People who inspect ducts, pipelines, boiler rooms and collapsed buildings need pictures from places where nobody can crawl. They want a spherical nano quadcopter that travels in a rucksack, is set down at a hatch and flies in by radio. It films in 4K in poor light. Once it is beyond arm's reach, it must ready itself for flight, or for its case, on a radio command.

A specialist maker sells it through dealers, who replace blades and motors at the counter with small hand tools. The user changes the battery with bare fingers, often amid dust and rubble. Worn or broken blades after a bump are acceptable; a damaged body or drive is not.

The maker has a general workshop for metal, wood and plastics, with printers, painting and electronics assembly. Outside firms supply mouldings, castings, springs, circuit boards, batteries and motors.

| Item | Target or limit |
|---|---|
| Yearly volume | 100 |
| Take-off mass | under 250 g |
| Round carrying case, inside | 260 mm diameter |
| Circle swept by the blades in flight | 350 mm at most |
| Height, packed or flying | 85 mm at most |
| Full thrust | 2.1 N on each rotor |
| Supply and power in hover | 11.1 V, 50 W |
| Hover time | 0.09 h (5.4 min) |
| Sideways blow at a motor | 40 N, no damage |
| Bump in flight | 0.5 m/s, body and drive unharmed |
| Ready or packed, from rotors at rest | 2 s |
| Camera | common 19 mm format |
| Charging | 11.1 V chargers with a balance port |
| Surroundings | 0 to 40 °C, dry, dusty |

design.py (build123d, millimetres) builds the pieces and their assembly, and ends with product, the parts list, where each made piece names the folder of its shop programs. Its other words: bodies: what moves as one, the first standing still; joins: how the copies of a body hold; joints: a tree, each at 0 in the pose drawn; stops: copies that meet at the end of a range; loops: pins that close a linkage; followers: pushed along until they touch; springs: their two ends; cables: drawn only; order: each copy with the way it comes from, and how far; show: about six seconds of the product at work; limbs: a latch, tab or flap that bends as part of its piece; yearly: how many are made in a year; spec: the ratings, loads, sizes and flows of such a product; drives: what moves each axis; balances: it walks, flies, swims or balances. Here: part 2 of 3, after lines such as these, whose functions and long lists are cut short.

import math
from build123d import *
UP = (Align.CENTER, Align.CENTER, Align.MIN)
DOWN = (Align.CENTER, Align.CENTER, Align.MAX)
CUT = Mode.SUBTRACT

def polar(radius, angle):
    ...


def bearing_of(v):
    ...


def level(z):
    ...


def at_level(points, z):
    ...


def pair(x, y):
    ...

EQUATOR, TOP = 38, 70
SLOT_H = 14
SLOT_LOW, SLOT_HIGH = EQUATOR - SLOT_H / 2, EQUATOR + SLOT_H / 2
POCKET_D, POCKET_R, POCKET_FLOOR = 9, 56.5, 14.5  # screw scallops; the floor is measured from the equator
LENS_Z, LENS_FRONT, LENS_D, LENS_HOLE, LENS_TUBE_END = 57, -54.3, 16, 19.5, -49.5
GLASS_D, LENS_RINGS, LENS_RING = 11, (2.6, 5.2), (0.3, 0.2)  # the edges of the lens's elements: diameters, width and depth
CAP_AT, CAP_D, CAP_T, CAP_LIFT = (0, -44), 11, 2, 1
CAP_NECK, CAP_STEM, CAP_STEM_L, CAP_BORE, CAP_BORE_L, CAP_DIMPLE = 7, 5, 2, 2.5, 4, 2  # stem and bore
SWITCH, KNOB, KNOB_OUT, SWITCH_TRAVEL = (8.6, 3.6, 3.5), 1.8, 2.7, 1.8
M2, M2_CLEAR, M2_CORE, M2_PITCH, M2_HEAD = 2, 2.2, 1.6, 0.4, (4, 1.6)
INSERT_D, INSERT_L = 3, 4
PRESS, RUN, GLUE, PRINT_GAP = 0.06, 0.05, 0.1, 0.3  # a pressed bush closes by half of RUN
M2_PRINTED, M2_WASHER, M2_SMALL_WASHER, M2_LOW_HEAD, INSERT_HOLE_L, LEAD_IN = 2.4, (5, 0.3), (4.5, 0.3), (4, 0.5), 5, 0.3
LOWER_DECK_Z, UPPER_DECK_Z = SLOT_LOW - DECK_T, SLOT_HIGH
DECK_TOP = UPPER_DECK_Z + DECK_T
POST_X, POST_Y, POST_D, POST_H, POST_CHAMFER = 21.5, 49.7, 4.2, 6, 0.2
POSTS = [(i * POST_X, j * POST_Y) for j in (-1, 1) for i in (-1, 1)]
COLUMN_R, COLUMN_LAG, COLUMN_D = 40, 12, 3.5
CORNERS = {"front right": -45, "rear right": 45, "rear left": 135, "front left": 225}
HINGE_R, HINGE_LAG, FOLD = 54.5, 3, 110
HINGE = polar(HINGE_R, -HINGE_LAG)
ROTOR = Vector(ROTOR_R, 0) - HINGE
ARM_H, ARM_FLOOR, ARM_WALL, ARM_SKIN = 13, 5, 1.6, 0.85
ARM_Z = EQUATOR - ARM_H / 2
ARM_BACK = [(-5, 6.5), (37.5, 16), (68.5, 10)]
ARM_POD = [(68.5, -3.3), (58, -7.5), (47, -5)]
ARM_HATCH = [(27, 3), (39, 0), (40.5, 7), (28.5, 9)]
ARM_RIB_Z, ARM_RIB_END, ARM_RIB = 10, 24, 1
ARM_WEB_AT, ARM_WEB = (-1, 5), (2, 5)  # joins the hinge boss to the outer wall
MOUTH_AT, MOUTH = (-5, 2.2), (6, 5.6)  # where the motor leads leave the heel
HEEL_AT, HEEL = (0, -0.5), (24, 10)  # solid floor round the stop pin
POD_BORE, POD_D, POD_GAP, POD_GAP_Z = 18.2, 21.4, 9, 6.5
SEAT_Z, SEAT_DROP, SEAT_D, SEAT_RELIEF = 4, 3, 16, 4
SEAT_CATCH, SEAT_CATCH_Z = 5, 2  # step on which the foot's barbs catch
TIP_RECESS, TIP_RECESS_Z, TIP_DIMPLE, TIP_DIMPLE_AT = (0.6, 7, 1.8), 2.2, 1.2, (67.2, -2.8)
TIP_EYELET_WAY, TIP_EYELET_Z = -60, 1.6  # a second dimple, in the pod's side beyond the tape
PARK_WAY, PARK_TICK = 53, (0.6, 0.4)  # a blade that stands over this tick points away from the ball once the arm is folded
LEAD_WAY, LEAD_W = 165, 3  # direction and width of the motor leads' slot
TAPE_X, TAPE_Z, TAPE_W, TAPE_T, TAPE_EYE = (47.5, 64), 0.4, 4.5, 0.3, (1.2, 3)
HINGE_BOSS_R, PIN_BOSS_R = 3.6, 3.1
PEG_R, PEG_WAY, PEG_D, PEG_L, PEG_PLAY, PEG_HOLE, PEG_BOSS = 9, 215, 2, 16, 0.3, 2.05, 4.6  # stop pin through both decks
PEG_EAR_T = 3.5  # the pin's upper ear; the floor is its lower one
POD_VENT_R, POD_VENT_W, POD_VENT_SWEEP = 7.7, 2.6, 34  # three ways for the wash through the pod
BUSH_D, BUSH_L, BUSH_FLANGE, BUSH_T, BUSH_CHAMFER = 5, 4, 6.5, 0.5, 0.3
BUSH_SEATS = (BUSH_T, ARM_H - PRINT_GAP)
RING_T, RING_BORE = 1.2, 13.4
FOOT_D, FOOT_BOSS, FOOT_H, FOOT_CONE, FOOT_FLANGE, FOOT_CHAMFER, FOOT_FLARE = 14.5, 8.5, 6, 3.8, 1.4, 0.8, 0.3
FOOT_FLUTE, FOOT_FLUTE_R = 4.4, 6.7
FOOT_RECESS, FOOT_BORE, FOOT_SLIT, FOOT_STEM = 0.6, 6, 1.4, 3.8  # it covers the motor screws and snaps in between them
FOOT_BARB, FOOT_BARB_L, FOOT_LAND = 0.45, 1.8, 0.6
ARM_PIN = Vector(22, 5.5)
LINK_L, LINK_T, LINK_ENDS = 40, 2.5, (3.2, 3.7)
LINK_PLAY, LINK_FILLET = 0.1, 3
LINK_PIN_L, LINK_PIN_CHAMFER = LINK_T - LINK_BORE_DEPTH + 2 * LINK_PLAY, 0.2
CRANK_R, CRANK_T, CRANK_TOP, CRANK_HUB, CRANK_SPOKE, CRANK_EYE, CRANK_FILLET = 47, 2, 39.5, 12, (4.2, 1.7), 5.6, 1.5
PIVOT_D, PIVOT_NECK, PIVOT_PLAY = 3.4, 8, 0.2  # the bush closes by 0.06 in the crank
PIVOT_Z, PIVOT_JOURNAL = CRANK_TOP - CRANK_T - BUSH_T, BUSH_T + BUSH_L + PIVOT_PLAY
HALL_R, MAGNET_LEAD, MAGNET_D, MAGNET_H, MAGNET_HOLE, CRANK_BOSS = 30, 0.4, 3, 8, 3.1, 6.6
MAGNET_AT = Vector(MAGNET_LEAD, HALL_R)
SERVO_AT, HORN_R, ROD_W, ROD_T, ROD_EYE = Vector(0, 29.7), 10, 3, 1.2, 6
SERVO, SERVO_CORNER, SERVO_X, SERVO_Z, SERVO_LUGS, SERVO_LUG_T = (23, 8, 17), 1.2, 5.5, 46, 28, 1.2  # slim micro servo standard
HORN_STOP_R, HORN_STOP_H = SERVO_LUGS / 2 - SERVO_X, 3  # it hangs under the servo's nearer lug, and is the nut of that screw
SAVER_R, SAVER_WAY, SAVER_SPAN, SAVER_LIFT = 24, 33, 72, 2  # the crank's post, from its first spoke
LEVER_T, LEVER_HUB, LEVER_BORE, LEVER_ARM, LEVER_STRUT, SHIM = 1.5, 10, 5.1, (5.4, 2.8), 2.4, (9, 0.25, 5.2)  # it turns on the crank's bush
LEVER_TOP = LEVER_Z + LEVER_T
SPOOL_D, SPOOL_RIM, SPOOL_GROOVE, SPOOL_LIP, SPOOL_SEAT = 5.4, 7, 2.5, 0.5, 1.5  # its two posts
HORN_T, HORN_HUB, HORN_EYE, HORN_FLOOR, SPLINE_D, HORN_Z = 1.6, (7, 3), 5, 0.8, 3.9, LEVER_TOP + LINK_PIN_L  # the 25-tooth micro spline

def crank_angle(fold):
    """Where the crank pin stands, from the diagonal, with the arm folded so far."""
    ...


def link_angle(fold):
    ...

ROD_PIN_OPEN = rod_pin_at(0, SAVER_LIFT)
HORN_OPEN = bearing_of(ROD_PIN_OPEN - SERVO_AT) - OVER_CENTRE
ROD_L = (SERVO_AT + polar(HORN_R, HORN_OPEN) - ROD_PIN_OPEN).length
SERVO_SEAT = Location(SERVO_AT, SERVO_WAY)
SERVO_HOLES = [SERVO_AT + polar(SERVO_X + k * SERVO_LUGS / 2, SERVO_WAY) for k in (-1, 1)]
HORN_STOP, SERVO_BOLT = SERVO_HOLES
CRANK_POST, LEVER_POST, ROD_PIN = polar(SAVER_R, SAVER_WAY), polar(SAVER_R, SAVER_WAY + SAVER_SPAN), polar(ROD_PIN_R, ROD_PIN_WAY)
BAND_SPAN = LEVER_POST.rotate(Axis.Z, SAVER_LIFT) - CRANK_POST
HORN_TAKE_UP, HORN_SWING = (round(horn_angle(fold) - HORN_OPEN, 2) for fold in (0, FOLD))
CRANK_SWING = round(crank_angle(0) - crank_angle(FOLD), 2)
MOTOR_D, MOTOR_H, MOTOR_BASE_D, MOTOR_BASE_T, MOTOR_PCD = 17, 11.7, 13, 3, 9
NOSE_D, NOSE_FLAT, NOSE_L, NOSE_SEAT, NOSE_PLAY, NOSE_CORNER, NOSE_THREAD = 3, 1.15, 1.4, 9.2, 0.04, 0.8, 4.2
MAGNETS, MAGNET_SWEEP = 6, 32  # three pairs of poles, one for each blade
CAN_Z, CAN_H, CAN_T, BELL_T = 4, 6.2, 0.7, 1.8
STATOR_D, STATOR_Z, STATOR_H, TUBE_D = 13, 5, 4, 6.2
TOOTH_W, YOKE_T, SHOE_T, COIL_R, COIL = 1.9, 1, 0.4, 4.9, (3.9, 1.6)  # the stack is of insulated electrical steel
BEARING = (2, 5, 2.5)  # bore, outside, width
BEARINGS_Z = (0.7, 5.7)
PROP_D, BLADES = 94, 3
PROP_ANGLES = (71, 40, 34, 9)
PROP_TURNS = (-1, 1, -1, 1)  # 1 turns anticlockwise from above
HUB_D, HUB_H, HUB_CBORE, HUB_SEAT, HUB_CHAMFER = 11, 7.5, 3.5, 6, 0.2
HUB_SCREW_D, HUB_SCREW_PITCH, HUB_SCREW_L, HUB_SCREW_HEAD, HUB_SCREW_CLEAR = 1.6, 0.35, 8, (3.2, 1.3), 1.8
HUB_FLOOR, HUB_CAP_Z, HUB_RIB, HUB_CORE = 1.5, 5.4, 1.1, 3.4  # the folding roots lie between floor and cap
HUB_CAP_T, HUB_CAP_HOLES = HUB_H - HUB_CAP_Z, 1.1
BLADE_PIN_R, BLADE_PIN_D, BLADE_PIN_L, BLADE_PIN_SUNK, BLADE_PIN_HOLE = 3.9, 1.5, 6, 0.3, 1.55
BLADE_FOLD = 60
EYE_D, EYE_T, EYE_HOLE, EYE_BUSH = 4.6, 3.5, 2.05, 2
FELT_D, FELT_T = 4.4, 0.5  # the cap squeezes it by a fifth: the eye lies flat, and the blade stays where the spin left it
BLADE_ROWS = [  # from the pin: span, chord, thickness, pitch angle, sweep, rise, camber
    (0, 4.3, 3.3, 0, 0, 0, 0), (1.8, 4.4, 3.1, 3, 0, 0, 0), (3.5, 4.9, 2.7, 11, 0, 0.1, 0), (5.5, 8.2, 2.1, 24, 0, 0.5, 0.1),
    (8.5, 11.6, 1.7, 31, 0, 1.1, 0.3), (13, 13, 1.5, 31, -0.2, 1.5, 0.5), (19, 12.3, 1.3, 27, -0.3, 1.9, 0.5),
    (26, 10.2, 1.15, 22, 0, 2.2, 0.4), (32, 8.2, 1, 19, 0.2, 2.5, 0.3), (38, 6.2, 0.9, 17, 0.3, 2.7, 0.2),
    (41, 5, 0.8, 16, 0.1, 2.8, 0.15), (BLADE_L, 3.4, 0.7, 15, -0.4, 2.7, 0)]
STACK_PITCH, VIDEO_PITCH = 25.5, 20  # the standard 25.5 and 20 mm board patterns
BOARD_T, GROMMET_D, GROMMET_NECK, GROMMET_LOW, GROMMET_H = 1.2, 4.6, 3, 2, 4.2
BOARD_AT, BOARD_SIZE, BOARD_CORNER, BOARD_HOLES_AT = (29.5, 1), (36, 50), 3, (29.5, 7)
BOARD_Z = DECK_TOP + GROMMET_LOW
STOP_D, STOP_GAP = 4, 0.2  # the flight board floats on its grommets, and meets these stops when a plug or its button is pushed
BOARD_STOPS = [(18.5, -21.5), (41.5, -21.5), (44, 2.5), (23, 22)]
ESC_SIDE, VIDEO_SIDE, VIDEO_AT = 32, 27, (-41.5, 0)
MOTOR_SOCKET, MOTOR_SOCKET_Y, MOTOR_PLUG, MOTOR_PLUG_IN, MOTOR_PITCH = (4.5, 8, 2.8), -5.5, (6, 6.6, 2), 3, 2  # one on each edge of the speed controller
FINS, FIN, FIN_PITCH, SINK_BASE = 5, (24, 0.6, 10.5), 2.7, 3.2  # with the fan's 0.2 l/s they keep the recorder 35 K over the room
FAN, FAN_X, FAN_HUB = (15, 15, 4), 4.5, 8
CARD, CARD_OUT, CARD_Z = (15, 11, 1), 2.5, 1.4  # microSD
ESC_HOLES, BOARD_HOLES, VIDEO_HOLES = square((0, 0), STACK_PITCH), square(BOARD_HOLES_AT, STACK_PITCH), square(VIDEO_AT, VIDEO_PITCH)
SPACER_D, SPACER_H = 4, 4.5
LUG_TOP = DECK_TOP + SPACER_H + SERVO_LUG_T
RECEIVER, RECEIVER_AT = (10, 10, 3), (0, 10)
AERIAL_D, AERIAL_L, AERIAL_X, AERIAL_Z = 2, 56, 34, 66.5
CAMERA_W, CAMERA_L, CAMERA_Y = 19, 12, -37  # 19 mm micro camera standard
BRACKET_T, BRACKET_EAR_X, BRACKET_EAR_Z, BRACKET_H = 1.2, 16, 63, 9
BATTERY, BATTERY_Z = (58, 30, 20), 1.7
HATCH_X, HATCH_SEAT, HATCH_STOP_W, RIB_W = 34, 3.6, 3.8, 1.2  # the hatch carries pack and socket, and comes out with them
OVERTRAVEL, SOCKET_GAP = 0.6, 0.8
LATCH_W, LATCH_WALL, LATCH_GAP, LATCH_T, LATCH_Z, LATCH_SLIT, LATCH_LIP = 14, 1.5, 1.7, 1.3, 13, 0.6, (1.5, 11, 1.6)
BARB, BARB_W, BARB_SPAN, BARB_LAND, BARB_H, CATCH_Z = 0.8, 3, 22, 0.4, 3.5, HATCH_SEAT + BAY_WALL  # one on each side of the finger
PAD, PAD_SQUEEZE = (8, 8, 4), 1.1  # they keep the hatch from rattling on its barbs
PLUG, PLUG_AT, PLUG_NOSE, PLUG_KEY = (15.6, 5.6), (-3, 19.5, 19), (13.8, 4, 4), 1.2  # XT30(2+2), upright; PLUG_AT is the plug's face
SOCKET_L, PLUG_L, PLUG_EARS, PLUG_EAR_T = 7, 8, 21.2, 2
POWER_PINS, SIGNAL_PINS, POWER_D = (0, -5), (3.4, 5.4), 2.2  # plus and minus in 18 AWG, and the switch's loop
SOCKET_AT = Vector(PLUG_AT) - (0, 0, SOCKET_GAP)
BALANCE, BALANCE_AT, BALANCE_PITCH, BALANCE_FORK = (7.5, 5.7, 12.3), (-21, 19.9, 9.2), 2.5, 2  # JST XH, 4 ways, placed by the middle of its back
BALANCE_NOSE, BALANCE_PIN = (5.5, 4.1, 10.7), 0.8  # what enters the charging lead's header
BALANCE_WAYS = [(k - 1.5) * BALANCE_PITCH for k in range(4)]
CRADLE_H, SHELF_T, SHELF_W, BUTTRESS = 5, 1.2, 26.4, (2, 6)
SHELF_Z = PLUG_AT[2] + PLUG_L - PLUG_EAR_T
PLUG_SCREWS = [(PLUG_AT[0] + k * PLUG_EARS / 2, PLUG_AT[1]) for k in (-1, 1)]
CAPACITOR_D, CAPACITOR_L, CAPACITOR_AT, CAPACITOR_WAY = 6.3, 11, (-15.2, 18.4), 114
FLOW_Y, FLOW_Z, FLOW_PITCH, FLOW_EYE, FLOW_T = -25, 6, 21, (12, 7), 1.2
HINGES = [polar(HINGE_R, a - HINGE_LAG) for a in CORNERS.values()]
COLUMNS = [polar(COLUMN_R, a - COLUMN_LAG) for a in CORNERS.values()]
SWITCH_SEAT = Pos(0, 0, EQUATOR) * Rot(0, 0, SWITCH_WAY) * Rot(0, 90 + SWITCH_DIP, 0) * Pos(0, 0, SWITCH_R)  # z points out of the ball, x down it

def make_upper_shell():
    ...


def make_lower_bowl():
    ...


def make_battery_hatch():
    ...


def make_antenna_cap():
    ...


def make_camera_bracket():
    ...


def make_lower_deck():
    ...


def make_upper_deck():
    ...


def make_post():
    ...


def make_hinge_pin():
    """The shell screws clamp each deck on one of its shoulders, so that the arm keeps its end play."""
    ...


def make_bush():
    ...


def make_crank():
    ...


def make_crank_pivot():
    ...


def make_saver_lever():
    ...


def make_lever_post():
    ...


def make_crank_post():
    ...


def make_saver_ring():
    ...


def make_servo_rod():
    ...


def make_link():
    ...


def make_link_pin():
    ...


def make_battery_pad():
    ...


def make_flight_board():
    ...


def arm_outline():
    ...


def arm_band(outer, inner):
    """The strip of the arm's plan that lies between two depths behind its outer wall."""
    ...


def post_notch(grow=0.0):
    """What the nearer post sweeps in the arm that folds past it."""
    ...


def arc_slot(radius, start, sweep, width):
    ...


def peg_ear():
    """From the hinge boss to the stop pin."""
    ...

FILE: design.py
def arm(notched):
    pin_top, vent = CRANK_TOP - ARM_Z, arc_slot(POD_VENT_R, -POD_VENT_SWEEP / 2, POD_VENT_SWEEP, POD_VENT_W)
    ear, pod = peg_ear(), Edge.make_three_point_arc(*ARM_POD)
    with BuildSketch() as duct:  # hollow floor, in which the motor leads run
        add(arm_outline())
        offset(amount=-ARM_SKIN)
        with Locations(MOUTH_AT):
            Rectangle(*MOUTH)
        Circle(HINGE_BOSS_R + 0.2, mode=CUT)
        add(ear, mode=CUT)
        with Locations(HEEL_AT):
            Rectangle(*HEEL, align=(Align.CENTER, Align.MAX), mode=CUT)
        with Locations(ARM_PIN):
            Circle(PIN_BOSS_R, mode=CUT)
        with Locations(ROTOR):
            Circle(SEAT_D / 2 - 0.3, mode=CUT)
            Rectangle(2 * POD_D, 2 * POD_D, align=(Align.MIN, Align.CENTER), mode=CUT)
        if notched:
            add(post_notch(ARM_SKIN), mode=CUT)
    with BuildPart() as p:
        extrude(arm_outline(), amount=ARM_FLOOR, dir=(0, 0, 1))
        with BuildSketch():  # outer wall, pod and hinge boss
            with Locations(ROTOR):
                Circle(POD_D / 2)
                Rectangle(2 * POD_D, 2 * POD_D, align=(Align.MIN, Align.CENTER))
            add(arm_outline(), mode=Mode.INTERSECT)
            add(arm_band(0, ARM_WALL))
            Circle(HINGE_BOSS_R)
            with Locations(ARM_WEB_AT):
                Rectangle(*ARM_WEB)
        extrude(amount=ARM_H)
        extrude(ear, amount=ARM_FLOOR, dir=(0, 0, 1))
        extrude(level(ARM_H) * ear, amount=PEG_EAR_T, dir=(0, 0, -1))
        with BuildSketch(level(ARM_RIB_Z)):
            add(arm_band(ARM_WALL / 2, ARM_WALL + ARM_RIB))
            Rectangle(2 * ARM_RIB_END, 2 * ARM_RIB_END, mode=Mode.INTERSECT)
        extrude(amount=ARM_RIB)
        with Locations(ARM_PIN):
            Cylinder(PIN_BOSS_R, pin_top, align=UP)
        with Locations(ROTOR):
            Cylinder(SEAT_D / 2, SEAT_DROP, align=DOWN)
        with BuildSketch(level(ARM_SKIN)):
            add(max(duct.faces(), key=lambda f: f.area))
        extrude(amount=ARM_FLOOR - 2 * ARM_SKIN, mode=CUT)
        with BuildSketch(level(ARM_FLOOR)):
            Polygon(*ARM_HATCH, align=None)
        extrude(amount=-ARM_SKIN, mode=CUT)
        # Motor pod
        with Locations(Location((ROTOR.X, ROTOR.Y, ARM_FLOOR))):
            Cylinder(POD_BORE / 2, ARM_H, align=UP, mode=CUT)
            Cylinder(MOTOR_BASE_D / 2 + 0.2, ARM_FLOOR - SEAT_Z, align=DOWN, mode=CUT)
            Hole(SEAT_RELIEF / 2)
            Cylinder(SEAT_CATCH / 2, ARM_FLOOR - SEAT_CATCH_Z, align=DOWN, mode=CUT)
            with PolarLocations(MOTOR_PCD / 2, 4, LEAD_WAY + 45):
                Hole(M2_PRINTED / 2)
        with Locations((ROTOR.X, ROTOR.Y, POD_GAP_Z)):
            Box(POD_D, POD_GAP, ARM_H, align=(Align.MIN, Align.CENTER, Align.MIN), mode=CUT)
        with Locations((ARM_BACK[-1][0], ROTOR.Y, TIP_RECESS_Z)):
            Box(*TIP_RECESS, align=(Align.MAX, Align.CENTER, Align.CENTER), mode=CUT)
        with Locations((*TIP_DIMPLE_AT, ARM_H)):
            Cylinder(TIP_DIMPLE / 2, TIP_RECESS[0], align=DOWN, mode=CUT)
        with Locations(Location((ROTOR.X, ROTOR.Y, ARM_H), PARK_WAY)):
            Box(POD_D, *PARK_TICK, align=(Align.MIN, Align.CENTER, Align.MAX), mode=CUT)
        with Locations(Location(pod.arc_center, TIP_EYELET_WAY) * Pos(pod.radius, 0, TIP_EYELET_Z)):
            Cylinder(TIP_DIMPLE / 2, 2 * TIP_RECESS[0], rotation=(0, 90, 0), mode=CUT)
        with Locations(Location((ROTOR.X, ROTOR.Y, ARM_SKIN), LEAD_WAY)):
            with Locations((MOTOR_BASE_D / 2 - 1, 0)):
                Box(POD_BORE / 2 - MOTOR_BASE_D / 2 + 0.8, LEAD_W, ARM_FLOOR, align=(Align.MIN, Align.CENTER, Align.MIN), mode=CUT)
        with BuildSketch():
            with Locations(ROTOR):
                for way in (90, 180, 270):
                    add(vent, rotation=LEAD_WAY + way)
        extrude(amount=ARM_FLOOR, mode=CUT)
        # Hinge, stop pin and link pin
        Hole(BUSH_D / 2)
        with Locations(polar(PEG_R, PEG_WAY)):
            Hole(PEG_HOLE / 2)
        Cylinder(BUSH_FLANGE / 2 + PRINT_GAP, BUSH_SEATS[0], align=UP, mode=CUT)
        with Locations((0, 0, BUSH_SEATS[1])):
            Cylinder(HINGE_BOSS_R + 0.1, 1, align=UP, mode=CUT)
        with Locations((ARM_PIN.X, ARM_PIN.Y, pin_top)):
            Cylinder(INSERT_D / 2, INSERT_HOLE_L, align=DOWN, mode=CUT)
        if notched:
            extrude(post_notch(), amount=ARM_H, dir=(0, 0, 1), mode=CUT)
    return p.part


def make_arm():
    return arm(False)


def make_notched_arm():
    return arm(True)


def make_seat_ring():
    with BuildPart() as p:
        Cylinder(SEAT_D / 2, RING_T, align=DOWN)
        Hole(RING_BORE / 2)
    return p.part


def make_foot():
    stem, catch = FOOT_STEM / 2, RING_T + SEAT_DROP + SEAT_CATCH_Z
    with BuildPart() as p:
        with BuildSketch(Plane.XZ):
            Polygon((0, catch + FOOT_BARB_L), (0, -FOOT_FLANGE - FOOT_RECESS), (FOOT_BORE / 2, -FOOT_FLANGE - FOOT_RECESS), (FOOT_BORE / 2, -FOOT_H),
                    (FOOT_BOSS / 2 - FOOT_CHAMFER, -FOOT_H), (FOOT_BOSS / 2, FOOT_CHAMFER - FOOT_H), (FOOT_BOSS / 2 + FOOT_FLARE, -FOOT_CONE),
                    (FOOT_D / 2, -FOOT_FLANGE), (FOOT_D / 2, 0), (stem, 0), (stem, catch), (SEAT_RELIEF / 2 + FOOT_BARB, catch),
                    (SEAT_RELIEF / 2 + FOOT_BARB, catch + FOOT_LAND), (stem - FOOT_BARB / 2, catch + FOOT_BARB_L), align=None)
        revolve(axis=Axis.Z)
        with BuildSketch():
            Rectangle(FOOT_SLIT, SEAT_CATCH)
            with GridLocations(0, 2 * FOOT_STEM - FOOT_SLIT / 2, 1, 2):  # flats, so that the two barbs pass the hole
                Rectangle(SEAT_CATCH, FOOT_STEM)
        extrude(amount=catch + FOOT_BARB_L, mode=CUT)
        with PolarLocations(MOTOR_PCD / 2, 4, 45):
            Cylinder((M2_HEAD[0] + PRINT_GAP) / 2, FOOT_RECESS, align=DOWN, mode=CUT)
        with Locations((0, 0, -FOOT_FLANGE)):
            with PolarLocations(FOOT_FLUTE_R, 4):
                Cylinder(FOOT_FLUTE / 2, FOOT_H, align=DOWN, mode=CUT)
    return p.part


def make_lead_tape():
    pod = Edge.make_three_point_arc(*ARM_POD)
    with BuildPart() as p:
        with BuildSketch(level(TAPE_Z)):
            with Locations(pod.arc_center):
                Circle(pod.radius + TAPE_T)
                Circle(pod.radius, mode=CUT)
            with Locations((TAPE_X[0], 0)):
                Rectangle(TAPE_X[1] - TAPE_X[0], POD_D, align=(Align.MIN, Align.MAX), mode=Mode.INTERSECT)
        extrude(amount=TAPE_W)
        with Locations((TAPE_X[1] - 1.5 * TAPE_EYE[0], 0, TAPE_Z + TAPE_W / 2)):
            Box(TAPE_EYE[0], POD_D, TAPE_EYE[1], mode=CUT)
    return p.part


# ---------------------------------------------------------------- propellers

def nose_outline(play=0.0):
    with BuildSketch() as s:
        Circle((NOSE_D - play) / 2)
        with Locations((NOSE_FLAT - play / 2, 0)):
            Rectangle(NOSE_D, NOSE_D, align=(Align.MIN, Align.CENTER), mode=CUT)
        fillet([v for v in s.vertices() if v.X > 0], NOSE_CORNER)
    return s.sketch


def make_hub():
    """The shaft's flat drives it, and keeps its blades at one angle to the motor's magnets."""
    with BuildPart() as p:
        Cylinder(HUB_D / 2, HUB_FLOOR, align=UP)
        with BuildSketch():  # three ribs carry the cap and stop the blades
            with PolarLocations(HUB_D / 2, BLADES, 180 / BLADES):
                Rectangle(HUB_D, HUB_RIB)
            Circle(HUB_D / 2, mode=Mode.INTERSECT)
            Circle(HUB_CORE / 2, mode=CUT)
        extrude(amount=HUB_CAP_Z)
        extrude(nose_outline(), amount=HUB_FLOOR, mode=CUT)
        with PolarLocations(BLADE_PIN_R, BLADES):
            Hole(BLADE_PIN_HOLE / 2)
    return p.part


def make_hub_cap():
    with BuildPart() as p:
        Cylinder(HUB_D / 2, HUB_CAP_T, align=UP)
        chamfer(p.edges().sort_by(Axis.Z)[-1], HUB_CHAMFER)
        with Locations((0, 0, HUB_CAP_T)):
            CounterBoreHole(HUB_SCREW_CLEAR / 2, HUB_CBORE / 2, HUB_H - HUB_SEAT)
        with PolarLocations(BLADE_PIN_R, BLADES):
            Cylinder(BLADE_PIN_HOLE / 2, HUB_CAP_HOLES, align=UP, mode=CUT)
    return p.part


def aerofoil(span, chord, thick, angle, sweep, rise, camber):
    """One section of the anticlockwise blade, as back and face; its leading edge is at +y."""
    sides = []
    for side in (1, -1):
        turns = [(side * math.cos(k * math.pi / 8), side * math.sin(k * math.pi / 8)) for k in range(9)]
        points = [Vector(span, chord / 2 * c, thick / 2 * s * (1 + 0.4 * camber * c) + camber * (s * s - 0.5)) for c, s in turns]
        ways = [Vector(0, 0, way * side * thick * math.pi / 16).rotate(Axis.X, angle) for way in (1, -1)]
        sides.append(Edge.make_spline([q.rotate(Axis.X, angle) + Vector(0, sweep, rise) for q in points], ways, parameters=list(range(9)), scale=False))
    return Face(Wire(sides))

def blade(hand):
    with BuildPart() as p:
        loft([aerofoil(*row) for row in BLADE_ROWS])
        Cylinder(EYE_D / 2, EYE_T)
        Hole(EYE_HOLE / 2)
        if hand < 0:
            mirror(about=Plane.XZ, mode=Mode.REPLACE)
    return p.part


def make_blade_ccw():
    return blade(1)


def make_blade_cw():
    return blade(-1)


# ---------------------------------------------------------------- bought units

def make_motor_base():
    with BuildPart() as p:
        Cylinder(MOTOR_BASE_D / 2, MOTOR_BASE_T, align=UP)
        Cylinder(TUBE_D / 2, BEARINGS_Z[1] + BEARING[2], align=UP)
        Hole(BEARING[1] / 2)
        with PolarLocations(MOTOR_PCD / 2, 4, 45):
            Hole(M2 / 2)
    return p.part


def make_motor_stator():
    with BuildPart() as p:
        with BuildSketch(level(STATOR_Z)):
            Circle(STATOR_D / 2)
            Circle(STATOR_D / 2 - SHOE_T, mode=CUT)
            with PolarLocations(STATOR_D / 2, 9, 20):
                Rectangle(2, 0.8, mode=CUT)
            with PolarLocations(4.8, 9):
                Rectangle(2.8, TOOTH_W)
            Circle(TUBE_D / 2 + YOKE_T)
            Circle(TUBE_D / 2, mode=CUT)
        extrude(amount=STATOR_H)
        with BuildSketch(level(STATOR_Z - 0.7)) as coils:  # nine coils
            with PolarLocations(COIL_R, 9):
                Trapezoid(*COIL, 70, rotation=90)
            fillet(coils.vertices(), 0.4)
        extrude(amount=STATOR_H + 1.4)
    return p.part


def make_motor_bearing():
    with BuildPart() as p:
        Cylinder(BEARING[1] / 2, BEARING[2], align=UP)
        Hole(BEARING[0] / 2)
    return p.part


def make_motor_can():
    with BuildPart() as p:
        with BuildSketch(level(CAN_Z)):
            Circle(MOTOR_D / 2)
            Circle(MOTOR_D / 2 - CAN_T, mode=CUT)
        extrude(amount=CAN_H)
        with BuildSketch(level(STATOR_Z)):
            with PolarLocations(0, MAGNETS):
                Polygon((0, 0), polar(MOTOR_D, -MAGNET_SWEEP / 2), polar(MOTOR_D, MAGNET_SWEEP / 2), align=None)
            Circle((MOTOR_D - CAN_T) / 2, mode=Mode.INTERSECT)
            Circle(STATOR_D / 2 + 0.25, mode=CUT)
        extrude(amount=STATOR_H)
    return p.part


def make_motor_bell():
    rim = CAN_Z + CAN_H
    with BuildPart() as p:
        with BuildSketch(level(rim)):
            Circle(MOTOR_D / 2)
            Circle(MOTOR_D / 2 - 0.9, mode=CUT)
        extrude(amount=BELL_T)
        with BuildSketch(level(rim + 0.3)):
            with PolarLocations(6.1, 6, 30):
                Rectangle(3.6, 1)
        extrude(amount=1)
        with Locations((0, 0, MOTOR_H)):
            Cylinder(NOSE_SEAT / 2, MOTOR_H - rim - 0.1, align=DOWN)
            Cylinder(1.4, MOTOR_H - BEARINGS_Z[1] - BEARING[2], align=DOWN)
            Cylinder(BEARING[0] / 2, MOTOR_H - 0.1, align=DOWN)
        extrude(level(MOTOR_H) * nose_outline(NOSE_PLAY), amount=NOSE_L)
        with Locations((0, 0, MOTOR_H + NOSE_L)):
            Cylinder(HUB_SCREW_D / 2, NOSE_THREAD, align=DOWN, mode=CUT)
        with Locations((0, 0, BEARINGS_Z[0])):  # shaft clip
            Cylinder(1.6, 0.4, align=DOWN)
    return p.part


def make_servo_case():
    with BuildPart() as p:
        with BuildSketch():
            with Locations((SERVO_X, 0)):
                RectangleRounded(*SERVO[:2], SERVO_CORNER)
        extrude(amount=SERVO[2])
        with BuildSketch(level(DECK_TOP + SPACER_H - SERVO_Z)):
            with Locations((SERVO_X, 0)):
                RectangleRounded(SERVO_LUGS + 4.5, SERVO[1] - 1, SERVO_CORNER)
                with GridLocations(SERVO_LUGS, 0, 2, 1):
                    Circle(M2_CLEAR / 2, mode=CUT)
        extrude(amount=SERVO_LUG_T)
        Cylinder((SPLINE_D + RUN) / 2, 4, align=UP, mode=CUT)
    return p.part


def make_servo_output():
    with BuildPart() as p:
        Cylinder(SPLINE_D / 2, SERVO_Z + 4 - HORN_Z - HORN_FLOOR, align=UP)
        Cylinder(M2 / 2, 4.5, align=UP, mode=CUT)
    return p.part


def make_servo_horn():
    with BuildPart() as p:
        with BuildSketch():
            SlotCenterPoint((HORN_R / 2, 0), (HORN_R, 0), HORN_EYE)
        extrude(amount=HORN_T)
        Cylinder(HORN_HUB[0] / 2, HORN_HUB[1], align=UP)
        with Locations((0, 0, HORN_HUB[1])):
            CounterBoreHole(M2_CLEAR / 2, SPLINE_D / 2, HORN_HUB[1] - HORN_FLOOR)
        with Locations((HORN_R, 0)):
            Hole(M2 / 2)
    return p.part


def stack_board(side, pitch):
    with BuildSketch() as s:
        RectangleRounded(side, side, 3)
        with GridLocations(pitch, pitch, 2, 2):
            Circle(GROMMET_NECK / 2, mode=CUT)
    return s.sketch


def make_speed_controller():
    with BuildPart() as p:
        extrude(stack_board(ESC_SIDE, STACK_PITCH), amount=BOARD_T)
        with PolarLocations(0, 4):
            with Locations((11.5, 4.5)):
                with GridLocations(3.6, 3.5, 2, 3):  # six transistors a motor
                    Box(3, 3, BOARD_T + 0.9, align=UP)
            with Locations((ESC_SIDE / 2, MOTOR_SOCKET_Y, BOARD_T + MOTOR_SOCKET[2] / 2)):
                Box(*MOTOR_SOCKET, align=(Align.MAX, Align.CENTER, Align.CENTER))
                with Locations((-MOTOR_PLUG_IN, 0)):
                    add(make_motor_plug(), mode=CUT)
        with GridLocations(9, 9, 2, 2):
            Box(4, 4, 0.9, align=DOWN)
    return p.part


def make_motor_plug():
    with BuildPart() as p:
        Box(*MOTOR_PLUG, align=(Align.MIN, Align.CENTER, Align.CENTER))
        chamfer(p.edges().filter_by(Axis.X).group_by(Axis.Z)[-1], 0.6)  # its key
    return p.part


def make_video_unit():
    """Its fins are open toward the louvres, at -x, and shut at the other end."""
    across = (FINS - 1) * FIN_PITCH + FIN[1]
    with BuildPart() as p:
        extrude(stack_board(VIDEO_SIDE, VIDEO_PITCH), amount=BOARD_T)
        Box(VIDEO_SIDE, CARD[1] + 2, SINK_BASE, align=UP)
        Box(12, VIDEO_SIDE - 2, SINK_BASE, align=UP)
        with GridLocations(0, FIN_PITCH, 1, FINS):
            Box(*FIN, align=UP)
        with Locations(((FIN[0] - FIN[1]) / 2, 0)):
            Box(FIN[1], across, FIN[2], align=UP)
        with Locations((CARD[0] / 2 - VIDEO_SIDE / 2 - CARD_OUT, 0, CARD_Z - RUN)):
            Box(CARD[0], CARD[1] + 2 * RUN, CARD[2] + 2 * RUN, align=UP, mode=CUT)
    return p.part


def make_video_fan():
    with BuildPart() as p:
        with BuildSketch():
            RectangleRounded(*FAN[:2], 1.5)
            Circle(FAN[0] / 2 - 0.6, mode=CUT)
            Circle(FAN_HUB / 2)
        extrude(amount=FAN[2])
        with PolarLocations(FAN[0] / 2 - 2.1, 7):
            with Locations((0, 0, FAN[2] / 2)):
                Box(3.6, 3, 0.4, rotation=(40, 0, 0))
    return p.part


def make_power_switch():
    with BuildPart() as p:
        Box(*SWITCH, align=DOWN)
        Box(KNOB + SWITCH_TRAVEL, KNOB + RUN, SWITCH[2] / 2, align=DOWN, mode=CUT)
    return p.part


def make_receiver():
    with BuildPart() as p:
        Box(*RECEIVER[:2], 1.8, align=UP)
        with Locations((1.5, -1.5)):
            Box(5, 5, RECEIVER[2], align=UP)
    return p.part


def make_flow_sensor():
    with BuildPart() as p:
        with BuildSketch():
            RectangleRounded(FLOW_PITCH + 5, 12, 1.5)
            with GridLocations(FLOW_PITCH, 0, 2, 1):
                Circle(M2_CLEAR / 2, mode=CUT)
        extrude(amount=FLOW_T)
        with BuildSketch():
            RectangleRounded(*FLOW_EYE, 1.5)
        extrude(amount=1 - FLOW_Z)
        with Locations((-2.5, 0, 1 - FLOW_Z), (3, 0, 1 - FLOW_Z)):
            Cylinder(2, 0.5, align=UP, mode=CUT)
        Box(6, 4, 4, align=UP)
    return p.part


def make_camera():
    """Looks along +z, from the middle of its body."""
    front = CAMERA_Y - LENS_FRONT
    with BuildPart() as p:
        with BuildSketch():
            RectangleRounded(CAMERA_W, CAMERA_W, 2)
        extrude(amount=CAMERA_L / 2, both=True)
        Cylinder(7, front - 5, align=UP)
        with Locations((0, 0, front - 6)):
            Cylinder(LENS_HOLE / 2 - 0.5, 2, align=UP)
            Cylinder(LENS_D / 2, 6, align=UP)
        chamfer(p.edges().sort_by(Axis.Z)[-1], 0.4)
        with Locations((0, 0, front)):
            Cylinder(LENS_D / 2 - 1.3, 0.4, align=DOWN, mode=CUT)
            Cylinder(GLASS_D / 2, 1.6, align=DOWN, mode=CUT)
        with Locations(Plane.YZ.offset(CAMERA_W / 2), Plane.ZY.offset(CAMERA_W / 2)):
            Cylinder(M2 / 2, 3.5, align=DOWN, mode=CUT)
    return p.part


def make_camera_glass():
    """A shallow cone, from its crown to its rim."""
    crown, rim, back = -0.1, -0.9, -1.6
    with BuildPart() as p:
        with BuildSketch(Plane.XZ):
            Polygon((0, crown), (0, back), (GLASS_D / 2, back), (GLASS_D / 2, rim), align=None)
            with Locations(*[(d / 2, crown + (rim - crown) * d / GLASS_D) for d in LENS_RINGS]):
                Rectangle(LENS_RING[0], 2 * LENS_RING[1], mode=CUT)
        revolve(axis=Axis.Z)
    return p.part


def rounded_block(size, radius):
    with BuildPart() as p:
        Box(*size, align=UP)
        fillet(p.edges().filter_by(Axis.X), radius)
    return p.part


def rod(d, length, bore=0.0):
    with BuildPart() as p:
        Cylinder(d / 2, length, align=UP)
        if bore:
            Hole(bore / 2)
    return p.part


def keyed(length, width):
    with BuildSketch() as s:
        Rectangle(length, width)
        chamfer(s.vertices().group_by(Axis.X)[0], PLUG_KEY)
    return s.sketch


def make_battery_socket():
    """Its nose begins at z = 0."""
    with BuildPart() as p:
        Box(*PLUG, SOCKET_L, align=DOWN)
        extrude(keyed(*PLUG_NOSE[:2]), amount=PLUG_NOSE[2])
        chamfer(p.edges().group_by(Axis.Z)[-1], 2 * LEAD_IN)
        with Locations(*[(x, 0) for x in POWER_PINS]):
            Cylinder(1, PLUG_NOSE[2], align=UP, mode=CUT)
    return p.part


def make_balance_plug():
    back = (Align.MAX, Align.CENTER, Align.CENTER)
    with BuildPart() as p:
        Box(BALANCE[0] - BALANCE_NOSE[0], *BALANCE[1:], align=back)
        Box(BALANCE[0], *BALANCE_NOSE[1:], align=back)
        with Locations(*[(BALANCE_NOSE[0] - BALANCE[0], 0, z) for z in BALANCE_WAYS]):
            Box(BALANCE_NOSE[0], BALANCE_PIN, BALANCE_PIN, align=back, mode=CUT)
    return p.part


def make_power_plug():
    with BuildPart() as p:
        Box(*PLUG, PLUG_L, align=UP)
        with BuildSketch(level(PLUG_L)):
            SlotCenterToCenter(PLUG_EARS, PLUG[1] - 1)
            with GridLocations(PLUG_EARS, 0, 2, 1):
                Circle(M2 / 2, mode=CUT)
        extrude(amount=-PLUG_EAR_T)
        extrude(keyed(PLUG_NOSE[0] + 2 * GLUE, PLUG_NOSE[1] + 2 * GLUE), amount=PLUG_NOSE[2] + GLUE, mode=CUT)
        with Locations(*[(x, 0, 0.5) for x in POWER_PINS]):
            Cylinder(1, PLUG_NOSE[2], align=UP)
    return p.part


def make_insert():
    with BuildPart() as p:
        Cylinder(INSERT_D / 2, INSERT_L, align=DOWN)
        Hole(M2 / 2)
    return p.part


def make_grommet():
    with BuildPart() as p:
        Cylinder(GROMMET_D / 2, GROMMET_H, align=UP)
        with BuildSketch(level(GROMMET_LOW)):
            Circle(GROMMET_D)
            Circle(GROMMET_NECK / 2, mode=CUT)
        extrude(amount=BOARD_T, mode=CUT)
        Hole(M2 / 2 + 0.02)
    return p.part


def pan_screw(length, d=M2, head=M2_HEAD):
    """ISO 7045."""
    with BuildPart() as p:
        Cylinder(head[0] / 2, head[1], align=UP)
        fillet(p.edges().sort_by(Axis.Z)[-1], 0.53 * head[1])
        Cylinder(d / 2, length, align=DOWN)
        with Locations((0, 0, head[1])):
            Box(d, d / 4, 0.45 * d, align=DOWN, mode=CUT)
            Box(d / 4, d, 0.45 * d, align=DOWN, mode=CUT)
    return p.part


def low_screw(length):
    with BuildPart() as p:
        Cylinder(M2_LOW_HEAD[0] / 2, M2_LOW_HEAD[1], align=UP)
        Cylinder(M2 / 2, length, align=DOWN)
        with BuildSketch(level(M2_LOW_HEAD[1])):
            RegularPolygon(0.65, 6, major_radius=False)
        extrude(amount=-1, mode=CUT)
    return p.part


def lock_nut():
    with BuildPart() as p:
        with BuildSketch():
            RegularPolygon(2, 6, major_radius=False)
        extrude(amount=1.6)
        Cylinder(1.9, 2.2, align=UP)
        Hole(M2 / 2)
    return p.part


# ---------------------------------------------------------------- places

FLIP = Rot(180, 0, 0)
ARMS = [Rot(0, 0, a) * Pos(HINGE.X, HINGE.Y, ARM_Z) for a in CORNERS.values()]
PODS = [at * Pos(ROTOR) * Rot(0, 0, LEAD_WAY) for at in ARMS]
MOTORS = [at * Pos(0, 0, SEAT_Z) for at in PODS]
BELLS = [Pos(at.position) * Rot(0, 0, a) for at, a in zip(MOTORS, PROP_ANGLES)]
HUBS = [at * Pos(0, 0, MOTOR_H) for at in BELLS]
ROOTS = [[at * Rot(0, 0, 360 * j / BLADES) * Pos(BLADE_PIN_R, 0, HUB_FLOOR + EYE_T / 2) for j in range(BLADES)] for at in HUBS]
CRANK = Pos(0, 0, CRANK_TOP) * Rot(0, 0, CORNERS["front right"] + crank_angle(0))
LEVER = CRANK * Pos(0, 0, SHIM[1]) * Rot(0, 0, SAVER_LIFT)
SPOOLS = [CRANK * Pos(CRANK_POST) * Pos(0, 0, LEVER_TOP - CRANK_TOP), LEVER * Pos(LEVER_POST) * Pos(0, 0, LEVER_T)]
BAND_ENDS = [at * Pos(0, 0, SPOOL_GROOVE / 2) for at in SPOOLS]
LINKS = [Rot(0, 0, a) * Pos(polar(CRANK_R, crank_angle(0))) * Pos(0, 0, CRANK_TOP) * Rot(0, 0, link_angle(0)) for a in CORNERS.values()]
HORN = Pos(SERVO_AT.X, SERVO_AT.Y, HORN_Z) * Rot(0, 0, HORN_OPEN)
ROD = Pos(ROD_PIN_OPEN) * Pos(0, 0, LEVER_TOP) * Rot(0, 0, bearing_of(SERVO_AT + polar(HORN_R, HORN_OPEN) - ROD_PIN_OPEN))
MOTOR_PLUGS = [Rot(0, 0, 90 * k) * Pos(ESC_SIDE / 2 - MOTOR_PLUG_IN, MOTOR_SOCKET_Y, SLOT_LOW + GROMMET_LOW + BOARD_T + MOTOR_SOCKET[2] / 2) for k in range(4)]
VIDEO = Pos(*VIDEO_AT, BOARD_Z)
CAPACITOR = Pos(*CAPACITOR_AT, SLOT_LOW + CAPACITOR_D / 2) * Rot(0, 0, CAPACITOR_WAY) * Rot(0, 90, 0)
CAMERA = Pos(0, CAMERA_Y, LENS_Z) * Rot(90, 0, 0)
SHELL_SEATS = [*at_level(HINGES, EQUATOR + POCKET_FLOOR), *(at * FLIP for at in at_level(HINGES, EQUATOR - POCKET_FLOOR))]
POST_TOPS = at_level(POSTS, SLOT_LOW + POST_H)

if __name__ == "__main__":
    plain_arm, notched_arm, bush, link, link_pin = make_arm(), make_notched_arm(), make_bush(), make_link(), make_link_pin()
    hinge_pin, post, ring, foot, tape = make_hinge_pin(), make_post(), make_seat_ring(), make_foot(), make_lead_tape()
    hub, ccw, cw, dowel = make_hub(), make_blade_ccw(), make_blade_cw(), rod(BLADE_PIN_D, BLADE_PIN_L)
    base, stator, bearing, can, bell = make_motor_base(), make_motor_stator(), make_motor_bearing(), make_motor_can(), make_motor_bell()
    column, grommet, insert, board_stop = rod(COLUMN_D, SLOT_H, M2), make_grommet(), make_insert(), rod(STOP_D, GROMMET_LOW - STOP_GAP)
    screw_3, screw_4, screw_5, screw_8, screw_10, low_3, low_8 = *map(pan_screw, (3, 4, 5, 8, 10)), low_screw(3), low_screw(8)
    hub_screw, locknut, stop_pin = pan_screw(HUB_SCREW_L, HUB_SCREW_D, HUB_SCREW_HEAD), lock_nut(), rod(PEG_D, PEG_L)
    spacer, pad, motor_plug, hub_cap = rod(SPACER_D, SPACER_H, M2_CLEAR), make_battery_pad(), make_motor_plug(), make_hub_cap()
    eye_bush, felt = rod(EYE_BUSH, EYE_T, BLADE_PIN_HOLE), rod(FELT_D, FELT_T, BLADE_PIN_HOLE)
    shim, washer = rod(*SHIM), rod(*M2_SMALL_WASHER, M2_CLEAR)
    assembly = Compound(children=[
        Pos(0, 0, LOWER_DECK_Z) * make_lower_deck(),  # Lower deck-1
        Pos(0, 0, UPPER_DECK_Z) * make_upper_deck(),  # Upper deck-1
        Location() * make_upper_shell(),  # Upper shell-1
        Location() * make_lower_bowl(),  # Lower bowl-1
        Location() * make_battery_hatch(),  # Battery hatch-1
        Pos(*CAP_AT, TOP) * make_antenna_cap(),  # Antenna cap-1
        Pos(0, CAMERA_Y, BRACKET_EAR_Z) * make_camera_bracket(),  # Camera bracket-1
        *[at * pad for at in at_level(pair(STACK_PITCH / 2, 0), LOWER_DECK_Z - PAD[2])],  # Battery pad
        Pos(*BOARD_AT, BOARD_Z) * make_flight_board(),  # Flight board-1
        *[at * post for at in at_level(POSTS, SLOT_LOW)],  # Post
        *[at * hinge_pin for at in at_level(HINGES, SLOT_LOW)],  # Hinge pin
        *[at * column for at in at_level(COLUMNS, SLOT_LOW)],  # Column
        CRANK * make_crank(),  # Crank-1
        CRANK * Pos(MAGNET_AT) * Pos(0, 0, -CRANK_T) * rod(MAGNET_D, MAGNET_H),  # Magnet-1
        *[at * Pos(0, 0, LINK_PLAY) * link for at in LINKS],  # Link
        *[at * Pos(x, 0, 0) * link_pin for x in (0, LINK_L) for at in LINKS],  # Link pin
        *[ROD * at * link_pin for at in (Location(), Pos(ROD_L, 0, LINK_PIN_L) * FLIP)],  # Link pin
        *[at * Pos(x, 0, LINK_PIN_L) * screw_4 for x in (0, LINK_L) for at in LINKS],  # Link screw
        *[ROD * at * low_3 for at in (Pos(0, 0, LINK_PIN_L), Pos(ROD_L, 0, 0) * FLIP)],  # Rod screw
        ROD * Pos(0, 0, LINK_PLAY) * make_servo_rod(),  # Servo rod-1
        LEVER * make_saver_lever(),  # Saver lever-1
        *[Pos(0, 0, z) * shim for z in (CRANK_TOP, LEVER_TOP + PIVOT_PLAY / 2)],  # Lever shim
        SPOOLS[0] * make_crank_post(),  # Crank post-1
        SPOOLS[1] * make_lever_post(),  # Lever post-1
        SPOOLS[0] * Pos(0, 0, SPOOL_SEAT) * screw_5,  # Crank post screw-1
        SPOOLS[1] * Pos(0, 0, SPOOL_SEAT) * screw_3,  # Lever post screw-1
        BAND_ENDS[0] * Rot(0, 0, bearing_of(BAND_SPAN)) * make_saver_ring(),  # Saver ring-1
        Pos(0, 0, PIVOT_Z) * make_crank_pivot(),  # Crank pivot-1
        Pos(0, 0, PIVOT_Z - M2_WASHER[1]) * rod(*M2_WASHER, M2_CLEAR),  # Pivot washer-1
        *[at * notched_arm for at in ARMS[0::2]],  # Notched arm
        *[at * plain_arm for at in ARMS[1::2]],  # Arm
        *[at * seat * bush for at in ARMS for seat in (Pos(0, 0, BUSH_SEATS[0]), Pos(0, 0, BUSH_SEATS[1]) * FLIP)],  # Bush
        *[CRANK * Pos(0, 0, -CRANK_T) * bush],  # Bush
        *[at * Pos(polar(PEG_R, PEG_WAY)) * Pos(0, 0, (ARM_H - PEG_L) / 2) * stop_pin for at in ARMS],  # Stop pin
        *[at * Pos(0, 0, -SEAT_DROP) * ring for at in PODS],  # Seat ring
        *[at * Pos(0, 0, -SEAT_DROP - RING_T) * foot for at in PODS],  # Foot
        *[at * tape for at in ARMS],  # Lead tape
        *[at * base for at in MOTORS],  # Motor base
        *[at * stator for at in MOTORS],  # Motor stator
        *[at * Pos(0, 0, z) * bearing for at in MOTORS for z in BEARINGS_Z],  # Motor bearing
        *[at * can for at in BELLS],  # Motor can
        *[at * bell for at in BELLS],  # Motor bell
        *[at * hub for at in HUBS],  # Hub
        *[at * Pos(0, 0, HUB_CAP_Z) * hub_cap for at in HUBS],  # Hub cap
        *[at * ccw for three in ROOTS[1::2] for at in three],  # Blade CCW
        *[at * cw for three in ROOTS[0::2] for at in three],  # Blade CW
        *[at * Pos(0, 0, BLADE_PIN_SUNK - HUB_FLOOR - EYE_T / 2) * dowel for three in ROOTS for at in three],  # Blade pin
        *[at * Pos(0, 0, -EYE_T / 2) * eye_bush for three in ROOTS for at in three],  # Blade bush
        *[at * Pos(0, 0, EYE_T / 2) * felt for three in ROOTS for at in three],  # Blade washer
        SERVO_SEAT * Pos(0, 0, SERVO_Z) * make_servo_case(),  # Servo case-1
        HORN * Pos(0, 0, HORN_FLOOR) * make_servo_output(),  # Servo output-1
        HORN * make_servo_horn(),  # Servo horn-1
        HORN * FLIP * screw_4,  # Horn screw-1
        Pos(HORN_STOP.X, HORN_STOP.Y, UPPER_DECK_Z - HORN_STOP_H) * rod(COLUMN_D, HORN_STOP_H, M2),  # Horn stop-1
        *[at * spacer for at in at_level(SERVO_HOLES, DECK_TOP)],  # Servo spacer
        Pos(0, 0, SLOT_LOW + GROMMET_LOW) * make_speed_controller(),  # Speed controller-1
        *[at * motor_plug for at in MOTOR_PLUGS],  # Motor plug
        CAPACITOR * rod(CAPACITOR_D, CAPACITOR_L),  # Capacitor-1
        VIDEO * make_video_unit(),  # Video unit-1
        VIDEO * Pos(FAN_X, 0, FIN[2]) * make_video_fan(),  # Video fan-1
        VIDEO * Pos(CARD[0] / 2 - VIDEO_SIDE / 2 - CARD_OUT, 0, CARD_Z) * rounded_block(CARD, 0.1),  # Memory card-1
        Pos(*RECEIVER_AT, DECK_TOP) * make_receiver(),  # Receiver-1
        Pos(AERIAL_X, AERIAL_L / 2, AERIAL_Z) * Rot(90, 0, 0) * rod(AERIAL_D, AERIAL_L),  # Radio antenna-1
        Pos(*CAP_AT, TOP - CAP_STEM_L) * rod(CAP_BORE - GLUE, CAP_BORE_L),  # Video antenna-1
        CAMERA * make_camera(),  # Camera-1
        CAMERA * Pos(0, 0, CAMERA_Y - LENS_FRONT) * make_camera_glass(),  # Camera glass-1
        Pos(0, FLOW_Y, FLOW_Z) * make_flow_sensor(),  # Position sensor-1
        Pos(0, 0, BATTERY_Z) * rounded_block(BATTERY, 2),  # Battery-1
        Pos(PLUG_AT) * make_power_plug(),  # Power plug-1
        Pos(SOCKET_AT) * make_battery_socket(),  # Battery socket-1
        Pos(BALANCE_AT) * make_balance_plug(),  # Balance plug-1
        SWITCH_SEAT * make_power_switch(),  # Power switch-1
        SWITCH_SEAT * Pos(-SWITCH_TRAVEL / 2, 0, -SWITCH[2] / 2) * Box(KNOB, KNOB, SWITCH[2] / 2 + KNOB_OUT, align=UP),  # Switch knob-1
        *[at * grommet for at in at_level(ESC_HOLES, SLOT_LOW) + at_level(BOARD_HOLES + VIDEO_HOLES, DECK_TOP)],  # Grommet
        *[at * board_stop for at in at_level(BOARD_STOPS, DECK_TOP)],  # Board stop
        *[at * Pos(ARM_PIN) * Pos(0, 0, CRANK_TOP - ARM_Z) * insert for at in ARMS],  # Insert
        *[at * FLIP * insert for at in at_level(pair(BRACKET_EAR_X, CAMERA_Y), BRACKET_EAR_Z)],  # Insert
        *[at * insert for at in at_level(pair(FLOW_PITCH / 2, FLOW_Y), FLOW_Z)],  # Insert
        *[at * washer for at in SHELL_SEATS],  # Shell washer
        *[at * Pos(0, 0, M2_SMALL_WASHER[1]) * screw_10 for at in SHELL_SEATS],  # Shell screw
        *[at * washer for at in POST_TOPS],  # Post washer
        *[at * Pos(0, 0, M2_SMALL_WASHER[1]) * screw_10 for at in POST_TOPS],  # Post screw
        *[at * screw_8 for at in at_level(ESC_HOLES, SLOT_LOW + GROMMET_H)],  # Board screw
        *[at * FLIP * screw_8 for at in at_level(VIDEO_HOLES, UPPER_DECK_Z)],  # Board screw
        *[at * FLIP * low_8 for at in at_level(BOARD_HOLES, UPPER_DECK_Z)],  # Flight board screw
        *[at * FLIP * locknut for at in at_level(POSTS + ESC_HOLES, LOWER_DECK_Z)],  # Locknut
        *[at * locknut for at in at_level(BOARD_HOLES + VIDEO_HOLES, DECK_TOP + GROMMET_H)],  # Locknut
        *[at * locknut for at in at_level([SERVO_BOLT], LUG_TOP)],  # Locknut
        *[at * screw_4 for at in at_level(COLUMNS, DECK_TOP)],  # Column screw
        *[at * FLIP * screw_4 for at in at_level(COLUMNS, LOWER_DECK_Z)],  # Column screw
        Pos(HORN_STOP) * Pos(0, 0, LUG_TOP) * screw_10,  # Servo screw-1
        Pos(SERVO_BOLT) * Pos(0, 0, UPPER_DECK_Z) * FLIP * screw_10,  # Servo screw-2
        *[at * screw_4 for at in (Pos(0, 0, DECK_TOP), Pos(0, 0, PIVOT_Z - M2_WASHER[1]) * FLIP)],  # Pivot screw
        *[Pos(k * (CAMERA_W / 2 + BRACKET_T), CAMERA_Y, LENS_Z) * Rot(0, 90 * k, 0) * screw_4 for k in (-1, 1)],  # Camera screw
        *[at * FLIP * screw_5 for at in at_level(pair(BRACKET_EAR_X, CAMERA_Y), BRACKET_EAR_Z - BRACKET_T)],  # Bracket screw
        *[at * FLIP * screw_4 for at in at_level(PLUG_SCREWS, SHELF_Z - SHELF_T)],  # Plug screw

        *[at * screw_5 for at in at_level(pair(FLOW_PITCH / 2, FLOW_Y), FLOW_Z + FLOW_T)],  # Sensor screw
        *[at * Pos(polar(MOTOR_PCD / 2, 45 + 90 * j)) * Pos(0, 0, -SEAT_DROP) * FLIP * screw_10 for at in PODS for j in range(4)],  # Motor screw
        *[at * Pos(0, 0, HUB_SEAT) * hub_screw for at in HUBS],  # Hub screw
    ])


# ---------------------------------------------------------------- product

def copies(name, *numbers):
    return [f"{name}-{n}" for n in numbers]


def run_of(name, first, count):
    return copies(name, *range(first, first + count))


def made(folder, material, finish, **more):
    return {"folder": folder, "material": material, "finish": finish, **more}


def titanium(name, finish="stainless steel"):
    """Titanium fasteners keep the aircraft under 250 g."""
    return {"bought": name, "material": "titanium grade 2", "finish": finish}


def low_head(length):
    return {**titanium(f"ultra-low-head socket screw M2 x {length}"), "threads": [thread(True, M2, M2_PITCH, (0, 0, 0), (0, 0, -length))]}


def thread(male, d, pitch, start, end):
    return {"male": male, "d": d, "pitch": pitch, "from": list(start), "to": list(end)}


def tapped(x, y, z0, z1):
    return thread(False, M2, M2_PITCH, (x, y, z0), (x, y, z1))


def put(names, way=None, travel=20, **more):
    names = [names] if isinstance(names, str) else names
    return {"put": names, **({"from": list(way), "travel": travel} if way else {}), **more}


def xyz(place):
    return [round(v, 4) for v in (place.position if isinstance(place, Location) else place)]


ABOVE, BELOW = (0, 0, 1), (0, 0, -1)
RED, BLACK, COPPER = "#8e1622 paint", "black anodised", "copper anodised"
MOTOR = "brushless outrunner motor 1304 9N6P 3100 KV 11.1 V 70 W, N35SH magnets, 3 mm D-shaft, numbered leads with crimped contacts"  # for seconds, at full throttle; 11 W in hover
# The fold takes 136 degrees, which leaves room for a tooth of the spline at either end, and 0.1 N m where the lever lifts off the crank
SERVO_UNIT = "metal-geared slim micro servo 5 V 0.2 N m, 180 degrees, output in two ball bearings"
CAMERA_UNIT = "4K low-light micro camera 19 mm 5 V"
SWITCH_UNIT = "sub-miniature slide switch 30 V 0.3 A with plug lead"
FULL_THRUST = 2.1  # newtons on a rotor
NAMES = list(CORNERS)
ARM_COPY = ["Notched arm-1", "Arm-1", "Notched arm-2", "Arm-2"]
BLADE_COPY = [run_of("Blade CW", 1, 3), run_of("Blade CCW", 1, 3), run_of("Blade CW", 4, 3), run_of("Blade CCW", 4, 3)]
bodies, joints, loops, stops, drives, joins, arm_groups, prop_steps = {"frame": []}, [], [], [], [], [], [], []
parked, followers = {}, []

bodies["horn"] = ["Servo output-1", "Servo horn-1", "Horn screw-1", "Link pin-10", "Rod screw-2"]
bodies["rod"] = ["Servo rod-1"]
bodies["lever"] = ["Saver lever-1", "Link pin-9", "Rod screw-1", "Lever post-1", "Lever post screw-1"]
bodies["crank"] = ["Crank-1", "Magnet-1", "Bush-9", "Crank post-1", "Crank post screw-1", "Saver ring-1",
                   *run_of("Lever shim", 1, 2), *run_of("Link pin", 1, 4), *run_of("Link screw", 1, 4)]
bodies["battery"] = ["Battery hatch-1", "Battery-1", "Battery socket-1", "Balance plug-1"]
bodies["switch"] = ["Switch knob-1"]
bodies["card"] = ["Memory card-1"]
for k, name in enumerate(NAMES):
    n, arm_body, link_body, rotor_body = k + 1, f"{name} arm", f"{name} link", f"{name} rotor"
    bushes, screws, pins = run_of("Bush", 2 * k + 1, 2), run_of("Motor screw", 4 * k + 1, 4), run_of("Blade pin", 3 * k + 1, 3)
    eyes, felts = run_of("Blade bush", 3 * k + 1, 3), run_of("Blade washer", 3 * k + 1, 3)
    fixed, turning = [f"Motor base-{n}", f"Motor stator-{n}", *run_of("Motor bearing", 2 * k + 1, 2)], [f"Motor bell-{n}", f"Motor can-{n}"]
    bodies[arm_body] = [ARM_COPY[k], *bushes, f"Stop pin-{n}", f"Insert-{n}", f"Link pin-{n + 4}", f"Link screw-{n + 4}",
                        f"Seat ring-{n}", f"Foot-{n}", f"Lead tape-{n}", *screws, *fixed]
    bodies[link_body] = [f"Link-{n}"]
    bodies[rotor_body] = [*turning, f"Hub-{n}", f"Hub cap-{n}", f"Hub screw-{n}", *pins]
    joints += [
        {"name": arm_body, "type": "hinge", "on": "frame", "moves": arm_body, "at": xyz(ARMS[k]), "axis": BELOW, "range": [0, FOLD]},
        {"name": link_body, "type": "hinge", "on": "crank", "moves": link_body, "at": xyz(LINKS[k]), "axis": ABOVE},
        {"name": rotor_body, "type": "hinge", "on": arm_body, "moves": rotor_body, "at": xyz(BELLS[k]), "axis": [0, 0, PROP_TURNS[k]]}]
    loops.append({"between": [link_body, arm_body], "at": xyz(LINKS[k] * Pos(LINK_L, 0, 0)), "axis": ABOVE})
    stops += [{"joint": arm_body, "at": end, "between": [f"Stop pin-{n}", "Lower deck-1"]} for end in (0, FOLD)]
    drives.append({"joint": rotor_body, "by": [f"Motor stator-{n}", f"Motor can-{n}"], "rated": 0.01, "peak": 0.02, "speed": 126000})
    joins += [[b, ARM_COPY[k], "press"] for b in (*bushes, f"Insert-{n}")]  # inserts are knurled and heat-set
    joins += [[c, ARM_COPY[k], "glue"] for c in (f"Lead tape-{n}", f"Stop pin-{n}")]
    joins += [[p, f"Hub-{n}", "glue"] for p in pins]  # retaining compound, cured before the blades go on
    joins += [[f"Foot-{n}", ARM_COPY[k], "snap"], [f"Hinge pin-{n}", "Lower deck-1", "press"], [f"Motor plug-{n}", "Speed controller-1", "press"]]
    # Before a fold the speed controller winds each rotor down and holds it with a steady current, at a field angle that it has been taught for that
    # motor. Six poles give three such places, 120 degrees apart like the blades, so no sensor is needed: one blade ends up over the pod's tick,
    # within 10 degrees where 30 would do, and the shell eases the other two aside.
    parked[rotor_body] = PROP_TURNS[k] * (CORNERS[name] + PARK_WAY - PROP_ANGLES[k]) % 360
    for j, copy in enumerate(BLADE_COPY[k]):
        blade_body = f"{name} blade {j + 1}"
        bodies[blade_body] = [copy, eyes[j]]
        bodies[rotor_body].append(felts[j])
        joins.append([eyes[j], copy, "glue"])
        joints.append({"name": blade_body, "type": "hinge", "on": rotor_body, "moves": blade_body, "at": xyz(ROOTS[k][j]), "axis": ABOVE,
                       "range": [-BLADE_FOLD, BLADE_FOLD], "holds_by": [felts[j], copy]})
        if j:
            followers.append({"joint": blade_body, "between": [copy, "Upper shell-1"], "pushed": True})
        prop_steps.append({"group": blade_body, "steps": [put(copy), put(eyes[j], ABOVE)]})
    arm_groups.append({"group": arm_body, "steps": [
        put(ARM_COPY[k]), put(bushes[0], BELOW), put(bushes[1], ABOVE), put(f"Insert-{n}", ABOVE),
        put(fixed + turning, ABOVE), put(screws, BELOW), put(f"Lead tape-{n}", xyz(polar(1, CORNERS[name] - 90)))]})
    prop_steps += [  # blades come in weighed sets of three, and each propeller is balanced on a mandrel before it is screwed on
        {"group": f"{name} propeller", "steps": [
            put(f"Hub-{n}"), put(pins, ABOVE), *[put(f"@{name} blade {j + 1}", ABOVE) for j in range(BLADES)], put(felts, ABOVE), put(f"Hub cap-{n}", ABOVE)]},
        put(f"@{name} propeller", ABOVE), put(f"Hub screw-{n}", ABOVE)]
knocked = {"fold": 0, **parked}  # the horn stays on its stop while the arms are pushed in against the ring
joints[:0] = [
    {"name": "fold", "type": "hinge", "on": "frame", "moves": "horn", "at": xyz(HORN), "axis": ABOVE, "range": [0, HORN_SWING], "after": {"saver": 0, **parked}},
    {"name": "rod", "type": "hinge", "on": "horn", "moves": "rod", "at": xyz(ROD * Pos(ROD_L, 0, 0)), "axis": ABOVE},
    {"name": "crank", "type": "hinge", "on": "frame", "moves": "crank", "at": xyz(CRANK), "axis": BELOW, "range": [0, CRANK_SWING], "after": knocked},
    {"name": "saver", "type": "hinge", "on": "crank", "moves": "lever", "at": xyz(LEVER), "axis": ABOVE, "range": [-SAVER_LIFT, CRANK_SWING], "after": knocked}]
loops.insert(0, {"between": ["rod", "lever"], "at": xyz(ROD), "axis": ABOVE})
stops.append({"joint": "saver", "at": -SAVER_LIFT, "between": ["Saver lever-1", "Crank post-1"]})
springs = [{"copy": "Saver ring-1", "from": ["crank", xyz(BAND_ENDS[0])], "to": ["lever", xyz(BAND_ENDS[1])]}]
# Open, the horn lies past dead centre, and the ring presses it on its stop with 40 N mm: the servo's gears carry nothing, and it may be off
stops.append({"joint": "fold", "at": 0, "between": ["Servo horn-1", "Horn stop-1"]})
drives.insert(0, {"joint": "fold", "by": ["Servo case-1", "Servo output-1"], "rated": 0.12, "peak": 0.2, "speed": 300})

# Finger and thumb pinch the two latches and draw the battery out by their lips; the switch slides down for off
LATCH_SWING = 7.3
LEAF_X = (HATCH_X - PRINT_GAP - LATCH_T - LATCH_GAP / 2, HATCH_X + LATCH_LIP[0])
limbs = [{"name": f"{side} latch", "of": "Battery hatch-1", "at": [k * (HATCH_X - PRINT_GAP - LATCH_T / 2), 0, LATCH_Z], "axis": [0, k, 0],
          "box": [[min(k * x for x in LEAF_X), -BARB_SPAN / 2 - 0.1, -1], [max(k * x for x in LEAF_X), BARB_SPAN / 2 + 0.1, LATCH_Z - 0.7]],
          "range": [0, LATCH_SWING]} for side, k in (("left", -1), ("right", 1))]
SWITCH_OUT, SWITCH_DOWN = (Vector(SWITCH_SEAT.z_axis.direction), Vector(SWITCH_SEAT.x_axis.direction))
joints += [
    {"name": "battery", "type": "slide", "on": "frame", "moves": "battery", "at": [0, 0, 0], "axis": BELOW, "range": [-OVERTRAVEL, 30], "comes_out": True, "lifted": True,
     "after": {limb["name"]: LATCH_SWING for limb in limbs}, "holds_by": ["Battery hatch-1", "Lower bowl-1"]},
    {"name": "switch", "type": "slide", "on": "frame", "moves": "switch", "at": xyz(SWITCH_SEAT), "axis": xyz(SWITCH_DOWN), "range": [0, SWITCH_TRAVEL],
     "holds_by": ["Power switch-1", "Switch knob-1"]},
    {"name": "card", "type": "slide", "on": "frame", "moves": "card", "at": xyz(VIDEO * Pos(0, 0, CARD_Z)), "axis": [-1, 0, 0], "range": [0, 20], "comes_out": True}]
